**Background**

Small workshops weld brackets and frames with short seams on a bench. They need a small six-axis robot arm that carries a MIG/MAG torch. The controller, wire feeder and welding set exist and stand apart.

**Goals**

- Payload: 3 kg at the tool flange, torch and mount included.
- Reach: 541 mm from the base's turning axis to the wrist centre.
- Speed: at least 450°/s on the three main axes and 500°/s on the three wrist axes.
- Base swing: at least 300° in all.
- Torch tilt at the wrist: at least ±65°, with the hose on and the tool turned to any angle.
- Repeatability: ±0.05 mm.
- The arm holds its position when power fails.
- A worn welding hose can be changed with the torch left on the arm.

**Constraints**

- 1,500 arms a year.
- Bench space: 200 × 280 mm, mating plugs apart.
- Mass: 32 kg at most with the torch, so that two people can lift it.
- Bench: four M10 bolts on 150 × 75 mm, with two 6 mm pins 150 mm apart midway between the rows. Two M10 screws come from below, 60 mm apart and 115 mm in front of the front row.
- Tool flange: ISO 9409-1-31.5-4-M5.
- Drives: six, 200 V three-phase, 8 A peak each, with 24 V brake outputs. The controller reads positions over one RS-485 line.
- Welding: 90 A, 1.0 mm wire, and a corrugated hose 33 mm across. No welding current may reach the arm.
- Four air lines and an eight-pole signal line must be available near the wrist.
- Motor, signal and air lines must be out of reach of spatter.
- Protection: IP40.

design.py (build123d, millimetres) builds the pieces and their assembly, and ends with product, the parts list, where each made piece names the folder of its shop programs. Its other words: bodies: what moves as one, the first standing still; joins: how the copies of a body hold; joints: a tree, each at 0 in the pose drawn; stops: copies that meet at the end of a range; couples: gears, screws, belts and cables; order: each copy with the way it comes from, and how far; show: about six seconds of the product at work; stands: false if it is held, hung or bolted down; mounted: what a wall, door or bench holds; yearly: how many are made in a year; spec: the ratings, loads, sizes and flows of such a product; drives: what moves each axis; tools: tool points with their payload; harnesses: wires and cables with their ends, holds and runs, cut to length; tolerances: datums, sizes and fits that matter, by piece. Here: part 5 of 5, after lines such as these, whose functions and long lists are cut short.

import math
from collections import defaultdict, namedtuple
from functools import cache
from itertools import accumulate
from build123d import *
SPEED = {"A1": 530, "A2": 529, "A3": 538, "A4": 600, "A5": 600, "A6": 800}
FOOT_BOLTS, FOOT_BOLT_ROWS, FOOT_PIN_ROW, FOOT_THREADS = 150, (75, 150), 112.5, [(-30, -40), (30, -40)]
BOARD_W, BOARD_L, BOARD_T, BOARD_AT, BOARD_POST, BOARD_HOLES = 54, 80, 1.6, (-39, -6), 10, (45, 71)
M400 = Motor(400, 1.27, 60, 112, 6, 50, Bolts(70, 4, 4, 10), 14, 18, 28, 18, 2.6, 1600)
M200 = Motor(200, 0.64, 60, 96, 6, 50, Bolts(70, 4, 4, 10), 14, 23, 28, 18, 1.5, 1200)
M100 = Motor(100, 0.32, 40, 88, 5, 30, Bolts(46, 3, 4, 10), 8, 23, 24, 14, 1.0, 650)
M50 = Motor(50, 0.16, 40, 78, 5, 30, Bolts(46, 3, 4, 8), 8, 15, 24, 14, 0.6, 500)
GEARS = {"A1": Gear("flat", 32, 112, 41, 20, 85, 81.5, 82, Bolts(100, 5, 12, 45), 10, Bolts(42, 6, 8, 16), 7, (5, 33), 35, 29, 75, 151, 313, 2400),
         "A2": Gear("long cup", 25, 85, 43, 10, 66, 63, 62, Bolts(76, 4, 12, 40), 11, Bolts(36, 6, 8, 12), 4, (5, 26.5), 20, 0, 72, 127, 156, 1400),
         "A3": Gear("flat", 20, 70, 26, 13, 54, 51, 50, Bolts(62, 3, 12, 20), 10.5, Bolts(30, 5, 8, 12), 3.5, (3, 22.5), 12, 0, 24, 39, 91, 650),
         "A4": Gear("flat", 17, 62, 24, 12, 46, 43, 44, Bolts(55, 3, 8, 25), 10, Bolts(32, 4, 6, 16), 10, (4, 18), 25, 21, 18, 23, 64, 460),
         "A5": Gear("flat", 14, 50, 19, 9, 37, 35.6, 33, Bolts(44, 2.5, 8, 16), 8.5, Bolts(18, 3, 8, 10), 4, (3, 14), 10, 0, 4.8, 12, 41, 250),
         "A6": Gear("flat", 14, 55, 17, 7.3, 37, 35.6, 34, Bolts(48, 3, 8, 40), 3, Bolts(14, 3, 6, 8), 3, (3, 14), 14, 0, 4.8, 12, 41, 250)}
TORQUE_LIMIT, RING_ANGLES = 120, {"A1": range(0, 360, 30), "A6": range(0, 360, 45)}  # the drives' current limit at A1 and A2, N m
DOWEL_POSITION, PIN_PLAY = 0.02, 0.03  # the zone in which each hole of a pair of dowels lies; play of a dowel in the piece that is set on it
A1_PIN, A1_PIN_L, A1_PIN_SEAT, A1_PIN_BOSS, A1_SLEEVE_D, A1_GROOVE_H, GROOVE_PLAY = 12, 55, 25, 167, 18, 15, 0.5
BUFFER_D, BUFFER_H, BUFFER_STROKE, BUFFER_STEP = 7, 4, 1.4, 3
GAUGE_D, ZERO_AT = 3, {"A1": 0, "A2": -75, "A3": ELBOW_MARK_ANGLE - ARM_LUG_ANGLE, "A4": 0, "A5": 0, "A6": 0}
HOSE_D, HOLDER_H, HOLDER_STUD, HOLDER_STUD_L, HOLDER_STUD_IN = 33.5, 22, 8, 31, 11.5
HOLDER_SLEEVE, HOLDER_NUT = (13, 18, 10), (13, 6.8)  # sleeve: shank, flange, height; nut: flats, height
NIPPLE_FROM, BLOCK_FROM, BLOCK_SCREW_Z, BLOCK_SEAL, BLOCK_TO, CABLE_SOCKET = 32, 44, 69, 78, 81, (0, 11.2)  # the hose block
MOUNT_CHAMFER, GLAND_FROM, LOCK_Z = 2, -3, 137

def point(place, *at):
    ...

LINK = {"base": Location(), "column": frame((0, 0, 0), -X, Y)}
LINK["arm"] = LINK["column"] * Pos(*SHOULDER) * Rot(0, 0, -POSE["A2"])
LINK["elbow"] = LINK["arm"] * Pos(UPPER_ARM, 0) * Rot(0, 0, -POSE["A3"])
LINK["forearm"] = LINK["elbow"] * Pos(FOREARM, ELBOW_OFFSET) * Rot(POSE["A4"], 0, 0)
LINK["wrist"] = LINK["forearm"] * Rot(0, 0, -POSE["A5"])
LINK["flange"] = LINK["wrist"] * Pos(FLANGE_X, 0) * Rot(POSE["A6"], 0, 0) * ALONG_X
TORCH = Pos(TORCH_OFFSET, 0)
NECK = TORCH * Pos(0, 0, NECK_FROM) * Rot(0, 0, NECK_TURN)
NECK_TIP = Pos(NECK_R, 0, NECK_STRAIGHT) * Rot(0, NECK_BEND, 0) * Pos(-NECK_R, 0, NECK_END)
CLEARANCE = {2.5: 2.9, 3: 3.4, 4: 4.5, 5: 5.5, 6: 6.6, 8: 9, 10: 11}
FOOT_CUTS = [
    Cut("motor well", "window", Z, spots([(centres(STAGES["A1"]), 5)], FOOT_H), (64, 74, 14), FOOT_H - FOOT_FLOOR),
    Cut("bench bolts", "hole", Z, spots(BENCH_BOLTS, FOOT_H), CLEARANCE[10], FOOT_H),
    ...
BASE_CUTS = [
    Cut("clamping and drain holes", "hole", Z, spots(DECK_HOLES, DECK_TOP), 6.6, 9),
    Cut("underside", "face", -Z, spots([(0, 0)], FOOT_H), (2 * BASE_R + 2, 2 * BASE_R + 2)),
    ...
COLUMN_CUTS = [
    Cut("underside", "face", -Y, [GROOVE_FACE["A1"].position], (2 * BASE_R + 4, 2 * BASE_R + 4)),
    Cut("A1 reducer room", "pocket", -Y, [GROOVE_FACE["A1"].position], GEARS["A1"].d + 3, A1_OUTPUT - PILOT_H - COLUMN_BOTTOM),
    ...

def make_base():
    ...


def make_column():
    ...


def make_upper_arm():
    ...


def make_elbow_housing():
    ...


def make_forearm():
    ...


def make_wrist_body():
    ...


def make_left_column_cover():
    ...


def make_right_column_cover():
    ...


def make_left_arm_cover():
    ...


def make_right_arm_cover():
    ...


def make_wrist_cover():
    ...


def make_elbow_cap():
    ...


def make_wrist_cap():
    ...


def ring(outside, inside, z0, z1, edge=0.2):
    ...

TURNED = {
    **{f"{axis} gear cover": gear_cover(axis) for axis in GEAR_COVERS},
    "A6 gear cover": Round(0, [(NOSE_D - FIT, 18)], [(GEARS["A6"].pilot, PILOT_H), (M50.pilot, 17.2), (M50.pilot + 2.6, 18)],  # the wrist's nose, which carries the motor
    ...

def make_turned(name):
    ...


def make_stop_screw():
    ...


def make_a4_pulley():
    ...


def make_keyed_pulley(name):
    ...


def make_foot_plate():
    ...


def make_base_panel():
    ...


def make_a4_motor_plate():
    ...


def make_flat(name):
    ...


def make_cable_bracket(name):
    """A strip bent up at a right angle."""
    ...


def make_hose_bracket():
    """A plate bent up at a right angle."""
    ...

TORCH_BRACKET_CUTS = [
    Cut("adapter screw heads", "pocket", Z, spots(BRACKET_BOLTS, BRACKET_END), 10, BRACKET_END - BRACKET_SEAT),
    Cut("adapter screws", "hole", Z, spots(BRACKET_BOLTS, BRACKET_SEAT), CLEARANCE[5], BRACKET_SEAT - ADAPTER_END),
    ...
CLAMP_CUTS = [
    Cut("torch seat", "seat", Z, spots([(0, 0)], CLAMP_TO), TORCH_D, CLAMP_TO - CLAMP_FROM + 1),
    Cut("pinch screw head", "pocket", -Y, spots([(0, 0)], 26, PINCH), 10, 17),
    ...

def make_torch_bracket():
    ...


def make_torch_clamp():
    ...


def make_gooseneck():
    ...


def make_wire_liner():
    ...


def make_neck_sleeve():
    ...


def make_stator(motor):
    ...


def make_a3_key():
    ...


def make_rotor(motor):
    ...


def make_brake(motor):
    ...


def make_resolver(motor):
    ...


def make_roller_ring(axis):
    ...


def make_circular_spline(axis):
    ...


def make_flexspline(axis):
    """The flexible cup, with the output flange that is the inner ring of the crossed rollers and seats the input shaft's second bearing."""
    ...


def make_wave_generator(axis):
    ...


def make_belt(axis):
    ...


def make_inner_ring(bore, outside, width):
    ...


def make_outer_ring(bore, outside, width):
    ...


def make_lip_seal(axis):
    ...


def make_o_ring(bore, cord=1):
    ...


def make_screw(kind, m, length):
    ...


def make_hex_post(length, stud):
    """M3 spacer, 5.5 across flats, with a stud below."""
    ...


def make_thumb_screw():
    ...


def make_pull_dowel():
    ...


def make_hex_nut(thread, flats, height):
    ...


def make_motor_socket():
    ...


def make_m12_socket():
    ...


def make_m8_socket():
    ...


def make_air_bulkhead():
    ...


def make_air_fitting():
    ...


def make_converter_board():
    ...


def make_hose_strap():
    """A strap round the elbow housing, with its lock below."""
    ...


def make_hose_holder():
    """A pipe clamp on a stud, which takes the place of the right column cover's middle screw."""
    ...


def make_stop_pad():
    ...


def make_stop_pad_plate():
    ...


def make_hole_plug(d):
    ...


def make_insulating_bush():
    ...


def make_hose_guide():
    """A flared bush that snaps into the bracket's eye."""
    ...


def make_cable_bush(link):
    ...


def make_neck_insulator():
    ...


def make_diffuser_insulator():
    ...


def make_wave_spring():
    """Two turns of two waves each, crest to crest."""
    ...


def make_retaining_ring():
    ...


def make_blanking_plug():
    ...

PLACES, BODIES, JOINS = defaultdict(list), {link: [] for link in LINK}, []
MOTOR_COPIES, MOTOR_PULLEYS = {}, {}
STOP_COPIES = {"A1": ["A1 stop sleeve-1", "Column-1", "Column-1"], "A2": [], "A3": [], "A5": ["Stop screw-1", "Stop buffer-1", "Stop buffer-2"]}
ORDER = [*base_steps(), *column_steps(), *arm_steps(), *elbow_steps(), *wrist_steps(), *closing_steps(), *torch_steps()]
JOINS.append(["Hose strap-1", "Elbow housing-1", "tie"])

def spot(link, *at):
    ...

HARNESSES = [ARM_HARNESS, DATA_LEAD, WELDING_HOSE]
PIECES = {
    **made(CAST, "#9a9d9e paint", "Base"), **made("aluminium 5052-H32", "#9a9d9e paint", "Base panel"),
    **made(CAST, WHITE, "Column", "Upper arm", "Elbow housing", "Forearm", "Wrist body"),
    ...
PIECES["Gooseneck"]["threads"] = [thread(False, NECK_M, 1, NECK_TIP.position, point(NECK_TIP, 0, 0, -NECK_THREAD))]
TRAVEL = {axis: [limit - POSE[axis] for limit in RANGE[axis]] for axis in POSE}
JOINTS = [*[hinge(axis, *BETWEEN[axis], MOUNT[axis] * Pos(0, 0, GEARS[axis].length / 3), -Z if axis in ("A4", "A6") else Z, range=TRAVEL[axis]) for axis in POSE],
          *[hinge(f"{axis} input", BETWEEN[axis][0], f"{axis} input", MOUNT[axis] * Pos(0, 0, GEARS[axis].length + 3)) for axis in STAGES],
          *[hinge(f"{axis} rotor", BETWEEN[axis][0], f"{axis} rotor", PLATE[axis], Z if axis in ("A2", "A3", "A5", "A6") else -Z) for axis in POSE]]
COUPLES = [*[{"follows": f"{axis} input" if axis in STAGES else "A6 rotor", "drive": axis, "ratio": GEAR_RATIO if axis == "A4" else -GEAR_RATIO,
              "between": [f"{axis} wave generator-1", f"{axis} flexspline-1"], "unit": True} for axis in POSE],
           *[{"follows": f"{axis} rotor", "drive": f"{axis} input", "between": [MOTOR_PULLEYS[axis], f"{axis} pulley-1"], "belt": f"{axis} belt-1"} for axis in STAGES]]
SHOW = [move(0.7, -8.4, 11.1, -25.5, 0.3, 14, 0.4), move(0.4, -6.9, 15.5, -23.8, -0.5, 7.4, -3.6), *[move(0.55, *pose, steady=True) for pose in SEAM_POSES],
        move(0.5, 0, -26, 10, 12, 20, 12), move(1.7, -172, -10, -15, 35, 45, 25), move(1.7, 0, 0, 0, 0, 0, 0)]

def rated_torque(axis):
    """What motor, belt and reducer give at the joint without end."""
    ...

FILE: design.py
def close_positions(cuts, *names):
    """Dowel holes, of which each pair is reamed in one set-up, and measured."""
    return {"features": [{"at": at - cut.out * 2, "position": DOWEL_POSITION} for cut in cuts if cut.name in names for at in cut.points]}


def copies(piece, shape):
    return [place * shape for place in PLACES[piece]]


if __name__ == "__main__":
    assembly = Compound(children=[
        *copies("Base", make_base()),  # Base
        *copies("Base panel", make_base_panel()),  # Base panel
        *copies("Column", make_column()),  # Column
        *copies("Upper arm", make_upper_arm()),  # Upper arm
        *copies("Elbow housing", make_elbow_housing()),  # Elbow housing
        *copies("Forearm", make_forearm()),  # Forearm
        *copies("Wrist body", make_wrist_body()),  # Wrist body
        *copies("Left column cover", make_left_column_cover()),  # Left column cover
        *copies("Right column cover", make_right_column_cover()),  # Right column cover
        *copies("Left arm cover", make_left_arm_cover()),  # Left arm cover
        *copies("Right arm cover", make_right_arm_cover()),  # Right arm cover
        *copies("Wrist cover", make_wrist_cover()),  # Wrist cover
        *copies("Elbow cap", make_elbow_cap()),  # Elbow cap
        *copies("Wrist cap", make_wrist_cap()),  # Wrist cap
        *copies("Foot plate", make_foot_plate()),  # Foot plate
        *copies("Torch adapter", make_turned("Torch adapter")),  # Torch adapter
        *copies("Torch bracket", make_torch_bracket()),  # Torch bracket
        *copies("Torch clamp", make_torch_clamp()),  # Torch clamp
        *copies("A1 gear cover", make_turned("A1 gear cover")),  # A1 gear cover
        *copies("A2 gear cover", make_turned("A2 gear cover")),  # A2 gear cover
        *copies("A3 gear cover", make_turned("A3 gear cover")),  # A3 gear cover
        *copies("A4 gear cover", make_turned("A4 gear cover")),  # A4 gear cover
        *copies("A5 gear cover", make_turned("A5 gear cover")),  # A5 gear cover
        *copies("A6 gear cover", make_turned("A6 gear cover")),  # A6 gear cover
        *copies("Motor pulley 20", make_keyed_pulley("Motor pulley 20")),  # Motor pulley 20
        *copies("Motor pulley 16", make_turned("Motor pulley 16")),  # Motor pulley 16
        *copies("A1 pulley", make_turned("A1 pulley")),  # A1 pulley
        *copies("A3 pulley", make_keyed_pulley("A3 pulley")),  # A3 pulley
        *copies("A4 pulley", make_a4_pulley()),  # A4 pulley
        *copies("A4 pulley rim", make_flat("A4 pulley rim")),  # A4 pulley rim
        *copies("A5 pulley", make_turned("A5 pulley")),  # A5 pulley
        *copies("A2 pulley", make_turned("A2 pulley")),  # A2 pulley
        *copies("Arm trunnion", make_turned("Arm trunnion")),  # Arm trunnion
        *copies("Trunnion liner", make_turned("Trunnion liner")),  # Trunnion liner
        *copies("Wrist trunnion", make_turned("Wrist trunnion")),  # Wrist trunnion
        *copies("Tool flange", make_turned("Tool flange")),  # Tool flange
        *copies("Zeroing cartridge", make_turned("Zeroing cartridge")),  # Zeroing cartridge
        *copies("A1 guide tube", make_turned("A1 guide tube")),  # A1 guide tube
        *copies("A4 guide tube", make_turned("A4 guide tube")),  # A4 guide tube
        *copies("Insulating disc", make_turned("Insulating disc")),  # Insulating disc
        *copies("Torch body", make_turned("Torch body")),  # Torch body
        *copies("Nozzle holder", make_turned("Nozzle holder")),  # Nozzle holder
        *copies("Hose nut", make_turned("Hose nut")),  # Hose nut
        *copies("Neck nut", make_turned("Neck nut")),  # Neck nut
        *copies("Torch conductor", make_turned("Torch conductor")),  # Torch conductor
        *copies("Gas diffuser", make_turned("Gas diffuser")),  # Gas diffuser
        *copies("Neck collar", make_turned("Neck collar")),  # Neck collar
        *copies("Neck nut insert", make_turned("Neck nut insert")),  # Neck nut insert
        *copies("Hose block", make_turned("Hose block")),  # Hose block
        *copies("Stop screw", make_stop_screw()),  # Stop screw
        *copies("Gooseneck", make_gooseneck()),  # Gooseneck
        *copies("Contact tip", make_turned("Contact tip")),  # Contact tip
        *copies("Gas nozzle", make_turned("Gas nozzle")),  # Gas nozzle
        *copies("A1 motor plate", make_flat("A1 motor plate")),  # A1 motor plate
        *copies("Arm motor plate", make_flat("Arm motor plate")),  # Arm motor plate
        *copies("A4 motor plate", make_a4_motor_plate()),  # A4 motor plate
        *copies("A5 motor plate", make_flat("A5 motor plate")),  # A5 motor plate
        *copies("Tie bar", make_flat("Tie bar")),  # Tie bar
        *copies("Short cable bracket", make_cable_bracket("Short cable bracket")),  # Short cable bracket
        *copies("Cable bracket", make_cable_bracket("Cable bracket")),  # Cable bracket
        *copies("Long cable bracket", make_cable_bracket("Long cable bracket")),  # Long cable bracket
        *copies("Hose bracket", make_hose_bracket()),  # Hose bracket
        *copies("A1 clamp ring", make_flat("A1 clamp ring")),  # A1 clamp ring
        *copies("A2 clamp ring", make_flat("A2 clamp ring")),  # A2 clamp ring
        *copies("A3 clamp ring", make_flat("A3 clamp ring")),  # A3 clamp ring
        *copies("Connector plate", make_flat("Connector plate")),  # Connector plate
        *copies("User plate", make_flat("User plate")),  # User plate
        *copies("Converter board", make_converter_board()),  # Converter board
        *copies("A1 circular spline", make_circular_spline("A1")),  # A1 circular spline
        *copies("A1 roller ring", make_roller_ring("A1")),  # A1 roller ring
        *copies("A1 flexspline", make_flexspline("A1")),  # A1 flexspline
        *copies("A1 wave generator", make_wave_generator("A1")),  # A1 wave generator
        *copies("A2 circular spline", make_circular_spline("A2")),  # A2 circular spline
        *copies("A2 roller ring", make_roller_ring("A2")),  # A2 roller ring
        *copies("A2 flexspline", make_flexspline("A2")),  # A2 flexspline
        *copies("A2 wave generator", make_wave_generator("A2")),  # A2 wave generator
        *copies("A3 circular spline", make_circular_spline("A3")),  # A3 circular spline
        *copies("A3 roller ring", make_roller_ring("A3")),  # A3 roller ring
        *copies("A3 flexspline", make_flexspline("A3")),  # A3 flexspline
        *copies("A3 wave generator", make_wave_generator("A3")),  # A3 wave generator
        *copies("A4 circular spline", make_circular_spline("A4")),  # A4 circular spline
        *copies("A4 roller ring", make_roller_ring("A4")),  # A4 roller ring
        *copies("A4 flexspline", make_flexspline("A4")),  # A4 flexspline
        *copies("A4 wave generator", make_wave_generator("A4")),  # A4 wave generator
        *copies("A5 circular spline", make_circular_spline("A5")),  # A5 circular spline
        *copies("A5 roller ring", make_roller_ring("A5")),  # A5 roller ring
        *copies("A5 flexspline", make_flexspline("A5")),  # A5 flexspline
        *copies("A5 wave generator", make_wave_generator("A5")),  # A5 wave generator
        *copies("A6 circular spline", make_circular_spline("A6")),  # A6 circular spline
        *copies("A6 roller ring", make_roller_ring("A6")),  # A6 roller ring
        *copies("A6 flexspline", make_flexspline("A6")),  # A6 flexspline
        *copies("A6 wave generator", make_wave_generator("A6")),  # A6 wave generator
        *copies("Motor 400 W stator", make_stator(M400)),  # Motor 400 W stator
        *copies("Motor 400 W rotor", make_rotor(M400)),  # Motor 400 W rotor
        *copies("Motor 400 W brake", make_brake(M400)),  # Motor 400 W brake
        *copies("Motor 400 W resolver", make_resolver(M400)),  # Motor 400 W resolver
        *copies("Motor 200 W stator", make_stator(M200)),  # Motor 200 W stator
        *copies("Motor 200 W rotor", make_rotor(M200)),  # Motor 200 W rotor
        *copies("Motor 200 W brake", make_brake(M200)),  # Motor 200 W brake
        *copies("Motor 200 W resolver", make_resolver(M200)),  # Motor 200 W resolver
        *copies("Motor 100 W stator", make_stator(M100)),  # Motor 100 W stator
        *copies("Motor 100 W rotor", make_rotor(M100)),  # Motor 100 W rotor
        *copies("Motor 100 W brake", make_brake(M100)),  # Motor 100 W brake
        *copies("Motor 100 W resolver", make_resolver(M100)),  # Motor 100 W resolver
        *copies("Motor 50 W stator", make_stator(M50)),  # Motor 50 W stator
        *copies("Motor 50 W rotor", make_rotor(M50)),  # Motor 50 W rotor
        *copies("Motor 50 W brake", make_brake(M50)),  # Motor 50 W brake
        *copies("Motor 50 W resolver", make_resolver(M50)),  # Motor 50 W resolver
        *copies("A1 belt", make_belt("A1")),  # A1 belt
        *copies("A2 belt", make_belt("A2")),  # A2 belt
        *copies("A3 belt", make_belt("A3")),  # A3 belt
        *copies("A4 belt", make_belt("A4")),  # A4 belt
        *copies("A5 belt", make_belt("A5")),  # A5 belt
        *copies("A1 lip seal", make_lip_seal("A1")),  # A1 lip seal
        *copies("A2 lip seal", make_lip_seal("A2")),  # A2 lip seal
        *copies("A3 lip seal", make_lip_seal("A3")),  # A3 lip seal
        *copies("A4 lip seal", make_lip_seal("A4")),  # A4 lip seal
        *copies("A5 lip seal", make_lip_seal("A5")),  # A5 lip seal
        *copies("Bearing 35x47x7 inner ring", make_inner_ring(35, 47, 7)),  # Bearing 35x47x7 inner ring
        *copies("Bearing 35x47x7 outer ring", make_outer_ring(35, 47, 7)),  # Bearing 35x47x7 outer ring
        *copies("Bearing 20x32x7 inner ring", make_inner_ring(20, 32, 7)),  # Bearing 20x32x7 inner ring
        *copies("Bearing 20x32x7 outer ring", make_outer_ring(20, 32, 7)),  # Bearing 20x32x7 outer ring
        *copies("Bearing 12x21x5 inner ring", make_inner_ring(12, 21, 5)),  # Bearing 12x21x5 inner ring
        *copies("Bearing 12x21x5 outer ring", make_outer_ring(12, 21, 5)),  # Bearing 12x21x5 outer ring
        *copies("Bearing 25x37x7 inner ring", make_inner_ring(25, 37, 7)),  # Bearing 25x37x7 inner ring
        *copies("Bearing 25x37x7 outer ring", make_outer_ring(25, 37, 7)),  # Bearing 25x37x7 outer ring
        *copies("Bearing 10x19x5 inner ring", make_inner_ring(10, 19, 5)),  # Bearing 10x19x5 inner ring
        *copies("Bearing 10x19x5 outer ring", make_outer_ring(10, 19, 5)),  # Bearing 10x19x5 outer ring
        *copies("Bearing 25x32x4 inner ring", make_inner_ring(25, 32, 4)),  # Bearing 25x32x4 inner ring
        *copies("Bearing 25x32x4 outer ring", make_outer_ring(25, 32, 4)),  # Bearing 25x32x4 outer ring
        *copies("Bearing 6x12x4 inner ring", make_inner_ring(6, 12, 4)),  # Bearing 6x12x4 inner ring
        *copies("Bearing 6x12x4 outer ring", make_outer_ring(6, 12, 4)),  # Bearing 6x12x4 outer ring
        *copies("Bearing 40x52x7 inner ring", make_inner_ring(40, 52, 7)),  # Bearing 40x52x7 inner ring
        *copies("Bearing 40x52x7 outer ring", make_outer_ring(40, 52, 7)),  # Bearing 40x52x7 outer ring
        *copies("O-ring 67", make_o_ring(67)),  # O-ring 67
        *copies("O-ring 55", make_o_ring(55)),  # O-ring 55
        *copies("O-ring 47", make_o_ring(47)),  # O-ring 47
        *copies("O-ring 86", make_o_ring(86)),  # O-ring 86
        *copies("O-ring 38", make_o_ring(38)),  # O-ring 38
        *copies("O-ring 16x1.5", make_o_ring(16, 1.5)),  # O-ring 16x1.5
        *copies("O-ring 8.5x1.5", make_o_ring(8.5, 1.5)),  # O-ring 8.5x1.5
        *copies("O-ring 30", make_o_ring(30)),  # O-ring 30
        *copies("Countersunk screw M6x16", make_screw("Countersunk", 6, 16)),  # Countersunk screw M6x16
        *copies("Button screw M3x8", make_screw("Button", 3, 8)),  # Button screw M3x8
        *copies("Button screw M4x8", make_screw("Button", 4, 8)),  # Button screw M4x8
        *copies("Set screw M4x4", make_screw("Set", 4, 4)),  # Set screw M4x4
        *copies("Cap screw M4x10", make_screw("Cap", 4, 10)),  # Cap screw M4x10
        *copies("Button screw M4x12", make_screw("Button", 4, 12)),  # Button screw M4x12
        *copies("Cap screw M8x25", make_screw("Cap", 8, 25)),  # Cap screw M8x25
        *copies("Cap screw M6x16", make_screw("Cap", 6, 16)),  # Cap screw M6x16
        *copies("Cap screw M5x16", make_screw("Cap", 5, 16)),  # Cap screw M5x16
        *copies("Button screw M4x10", make_screw("Button", 4, 10)),  # Button screw M4x10
        *copies("Cap screw M3x20", make_screw("Cap", 3, 20)),  # Cap screw M3x20
        *copies("Cap screw M3x12", make_screw("Cap", 3, 12)),  # Cap screw M3x12
        *copies("Set screw M3x3", make_screw("Set", 3, 3)),  # Set screw M3x3
        *copies("Cap screw M3x25", make_screw("Cap", 3, 25)),  # Cap screw M3x25
        *copies("Cap screw M3x8", make_screw("Cap", 3, 8)),  # Cap screw M3x8
        *copies("Cap screw M4x16", make_screw("Cap", 4, 16)),  # Cap screw M4x16
        *copies("Button screw M4x6", make_screw("Button", 4, 6)),  # Button screw M4x6
        *copies("Cap screw M2.5x16", make_screw("Cap", 2.5, 16)),  # Cap screw M2.5x16
        *copies("Cap screw M2.5x10", make_screw("Cap", 2.5, 10)),  # Cap screw M2.5x10
        *copies("Cap screw M3x10", make_screw("Cap", 3, 10)),  # Cap screw M3x10
        *copies("Button screw M3x10", make_screw("Button", 3, 10)),  # Button screw M3x10
        *copies("Cap screw M5x20", make_screw("Cap", 5, 20)),  # Cap screw M5x20
        *copies("Set screw M3x4", make_screw("Set", 3, 4)),  # Set screw M3x4
        *copies("Cap screw M4x50", make_screw("Cap", 4, 50)),  # Cap screw M4x50
        *copies("Cap screw M5x45", make_screw("Cap", 5, 45)),  # Cap screw M5x45
        *copies("Cap screw M4x40", make_screw("Cap", 4, 40)),  # Cap screw M4x40
        *copies("Cap screw M4x12", make_screw("Cap", 4, 12)),  # Cap screw M4x12
        *copies("Low screw M6x12", make_screw("Low", 6, 12)),  # Low screw M6x12
        *copies("Low screw M5x12", make_screw("Low", 5, 12)),  # Low screw M5x12
        *copies("Set screw M5x5", make_screw("Set", 5, 5)),  # Set screw M5x5
        *copies("Set screw M5x10", make_screw("Set", 5, 10)),  # Set screw M5x10
        *copies("Button screw M3x14 bright", make_screw("Button", 3, 14)),  # Button screw M3x14 bright
        *copies("Button screw M4x8 bright", make_screw("Button", 4, 8)),  # Button screw M4x8 bright
        *copies("Button screw M4x10 bright", make_screw("Button", 4, 10)),  # Button screw M4x10 bright
        *copies("Cap screw M3x10 bright", make_screw("Cap", 3, 10)),  # Cap screw M3x10 bright
        *copies("Cap screw M3x20 bright", make_screw("Cap", 3, 20)),  # Cap screw M3x20 bright
        *copies("Cap screw M3x40 bright", make_screw("Cap", 3, 40)),  # Cap screw M3x40 bright
        *copies("Cap screw M2.5x10 bright", make_screw("Cap", 2.5, 10)),  # Cap screw M2.5x10 bright
        *copies("Cap screw M5x20 bright", make_screw("Cap", 5, 20)),  # Cap screw M5x20 bright
        *copies("Thumb screw", make_thumb_screw()),  # Thumb screw
        *copies("Dowel 5x16", ring(5, 0, 0, 16, 0.5)),  # Dowel 5x16
        *copies("Dowel 5x10", ring(5, 0, 0, 10, 0.5)),  # Dowel 5x10
        *copies("Dowel 5x45", ring(5, 0, 0, 45, 0.5)),  # Dowel 5x45
        *copies("Dowel 4x8", ring(4, 0, 0, 8, 0.4)),  # Dowel 4x8
        *copies("Dowel 4x10", ring(4, 0, 0, 10, 0.4)),  # Dowel 4x10
        *copies("Dowel 4x20", ring(4, 0, 0, 20, 0.4)),  # Dowel 4x20
        *copies("Dowel 3x6", ring(3, 0, 0, 6, 0.3)),  # Dowel 3x6
        *copies("Dowel 3x8", ring(3, 0, 0, 8, 0.3)),  # Dowel 3x8
        *copies("Pull dowel", make_pull_dowel()),  # Pull dowel
        *copies("Reference bush", ring(6, GAUGE_D, 0, 8, 0.4)),  # Reference bush
        *copies("Washer M3", ring(6, 3.2, 0, 0.5, 0)),  # Washer M3
        *copies("A3 key", make_a3_key()),  # A3 key
        *copies("Earth lock washer", ring(9, 4.3, 0, 0.8, 0)),  # Earth lock washer
        *copies("Stop buffer", ring(BUFFER_D, 0, 0, BUFFER_H)),  # Stop buffer
        *copies("Blanking plug", make_blanking_plug()),  # Blanking plug
        *copies("Board post", make_hex_post(BOARD_POST, 6)),  # Board post
        *copies("Motor socket", make_motor_socket()),  # Motor socket
        *copies("M12 socket", make_m12_socket()),  # M12 socket
        *copies("M8 socket", make_m8_socket()),  # M8 socket
        *copies("Air bulkhead", make_air_bulkhead()),  # Air bulkhead
        *copies("Air fitting", make_air_fitting()),  # Air fitting
        *copies("Panel nut M16", make_hex_nut(16, 19, -2.5)),  # Panel nut M16
        *copies("Panel nut M10", make_hex_nut(10, 12, -2.5)),  # Panel nut M10
        *copies("Hose holder", make_hose_holder()),  # Hose holder
        *copies("Holder sleeve", make_turned("Holder sleeve")),  # Holder sleeve
        *copies("Holder lock nut", make_hex_nut(HOLDER_STUD, *HOLDER_NUT)),  # Holder lock nut
        *copies("A1 stop pin", ring(A1_PIN, 0, 0, A1_PIN_L, 1.2)),  # A1 stop pin
        *copies("A1 stop sleeve", ring(A1_SLEEVE_D, A1_PIN - 0.2, 0, A1_PIN_L - A1_PIN_SEAT, 0.5)),  # A1 stop sleeve
        *copies("Stop pad", make_stop_pad()),  # Stop pad
        *copies("Stop pad plate", make_stop_pad_plate()),  # Stop pad plate
        *copies("Hole plug 8", make_hole_plug(8)),  # Hole plug 8
        *copies("Hole plug 5.5", make_hole_plug(5.5)),  # Hole plug 5.5
        *copies("Hole plug 14", make_hole_plug(14)),  # Hole plug 14
        *copies("Clamp plug", make_hole_plug(CLEARANCE[5])),  # Clamp plug
        *copies("Insulating bush", make_insulating_bush()),  # Insulating bush
        *copies("Gland ring", ring(40, HOSE_D - 0.3, GLAND_FROM, GLAND_FROM + 4.7)),  # Gland ring
        *copies("Neck sleeve", make_neck_sleeve()),  # Neck sleeve
        *copies("Wire liner", make_wire_liner()),  # Wire liner
        *copies("Hose ferrule", ring(9.4, 6.8, NIPPLE_FROM + 2, BLOCK_FROM)),  # Hose ferrule
        *copies("Neck insulator", make_neck_insulator()),  # Neck insulator
        *copies("Diffuser insulator", make_diffuser_insulator()),  # Diffuser insulator
        *copies("Wave spring", make_wave_spring()),  # Wave spring
        *copies("Retaining ring", make_retaining_ring()),  # Retaining ring
        *copies("Hose guide", make_hose_guide()),  # Hose guide
        *copies("Forearm cable bush", make_cable_bush("Forearm")),  # Forearm cable bush
        *copies("Wrist cable bush", make_cable_bush("Wrist")),  # Wrist cable bush
        *copies("Hose strap", make_hose_strap()),  # Hose strap
    ])

product = {
    "name": "Six-axis welding robot, 3 kg, 541 mm reach",
    "yearly": 1500,
    "pieces": PIECES,
    "bodies": BODIES,
    "joins": JOINS,
    "joints": JOINTS,
    "couples": COUPLES,
    "stops": [{"joint": axis, "at": at, "between": [buffer, pin]} for axis, (pin, *buffers) in STOP_COPIES.items()
              for at, buffer in zip(TRAVEL[axis], buffers)],
    "drives": [{"joint": axis, "by": MOTOR_COPIES[axis][:2], "rated": rated_torque(axis), "peak": min(gear.peak, TORQUE_LIMIT), "speed": SPEED[axis], "brake": True} for axis, gear in GEARS.items()],
    # The flange carries 3 kg, of which the torch and its mount are a part.
    "tools": [{"on": "Tool flange-1", "at": LINK["flange"].position, "payload_kg": 3}],
    "tolerances": {"Foot plate": close_positions(FOOT_CUTS, "base dowels"), "Base": close_positions(BASE_CUTS, "foot dowels"),
                   "Column": close_positions(COLUMN_CUTS, "A2 dowels"), "A2 gear cover": close_positions(TURNED["A2 gear cover"].cuts, "dowels"),
                   "Torch adapter": close_positions(TURNED["Torch adapter"].cuts, "bracket dowels"), "Torch clamp": close_positions(CLAMP_CUTS, "dowel"),
                   "Torch bracket": close_positions(TORCH_BRACKET_CUTS, "adapter dowels", "clamp dowels")},
    "harnesses": HARNESSES,
    "order": ORDER,
    "show": SHOW,
    "stands": False,
    "mounted": ["Foot plate-1"],
    # 26.5 kg for the arm, and an estimate of 1.5 kg for torch and mount.
    "spec": {"grams": 28000, "ip": 40, "mates": [["Tool flange-1", "PCD 31.5"], ["Foot plate-1", f"holes {FOOT_BOLTS}"]],
             "flows": [{"of": "shielding gas", "bar": 0.2, "in": spot("flange", point(TORCH, 2.3, 0, NIPPLE_FROM + 1)), "out": spot("flange", point(NECK * NECK_TIP, 6, 0, 44))}]},
}
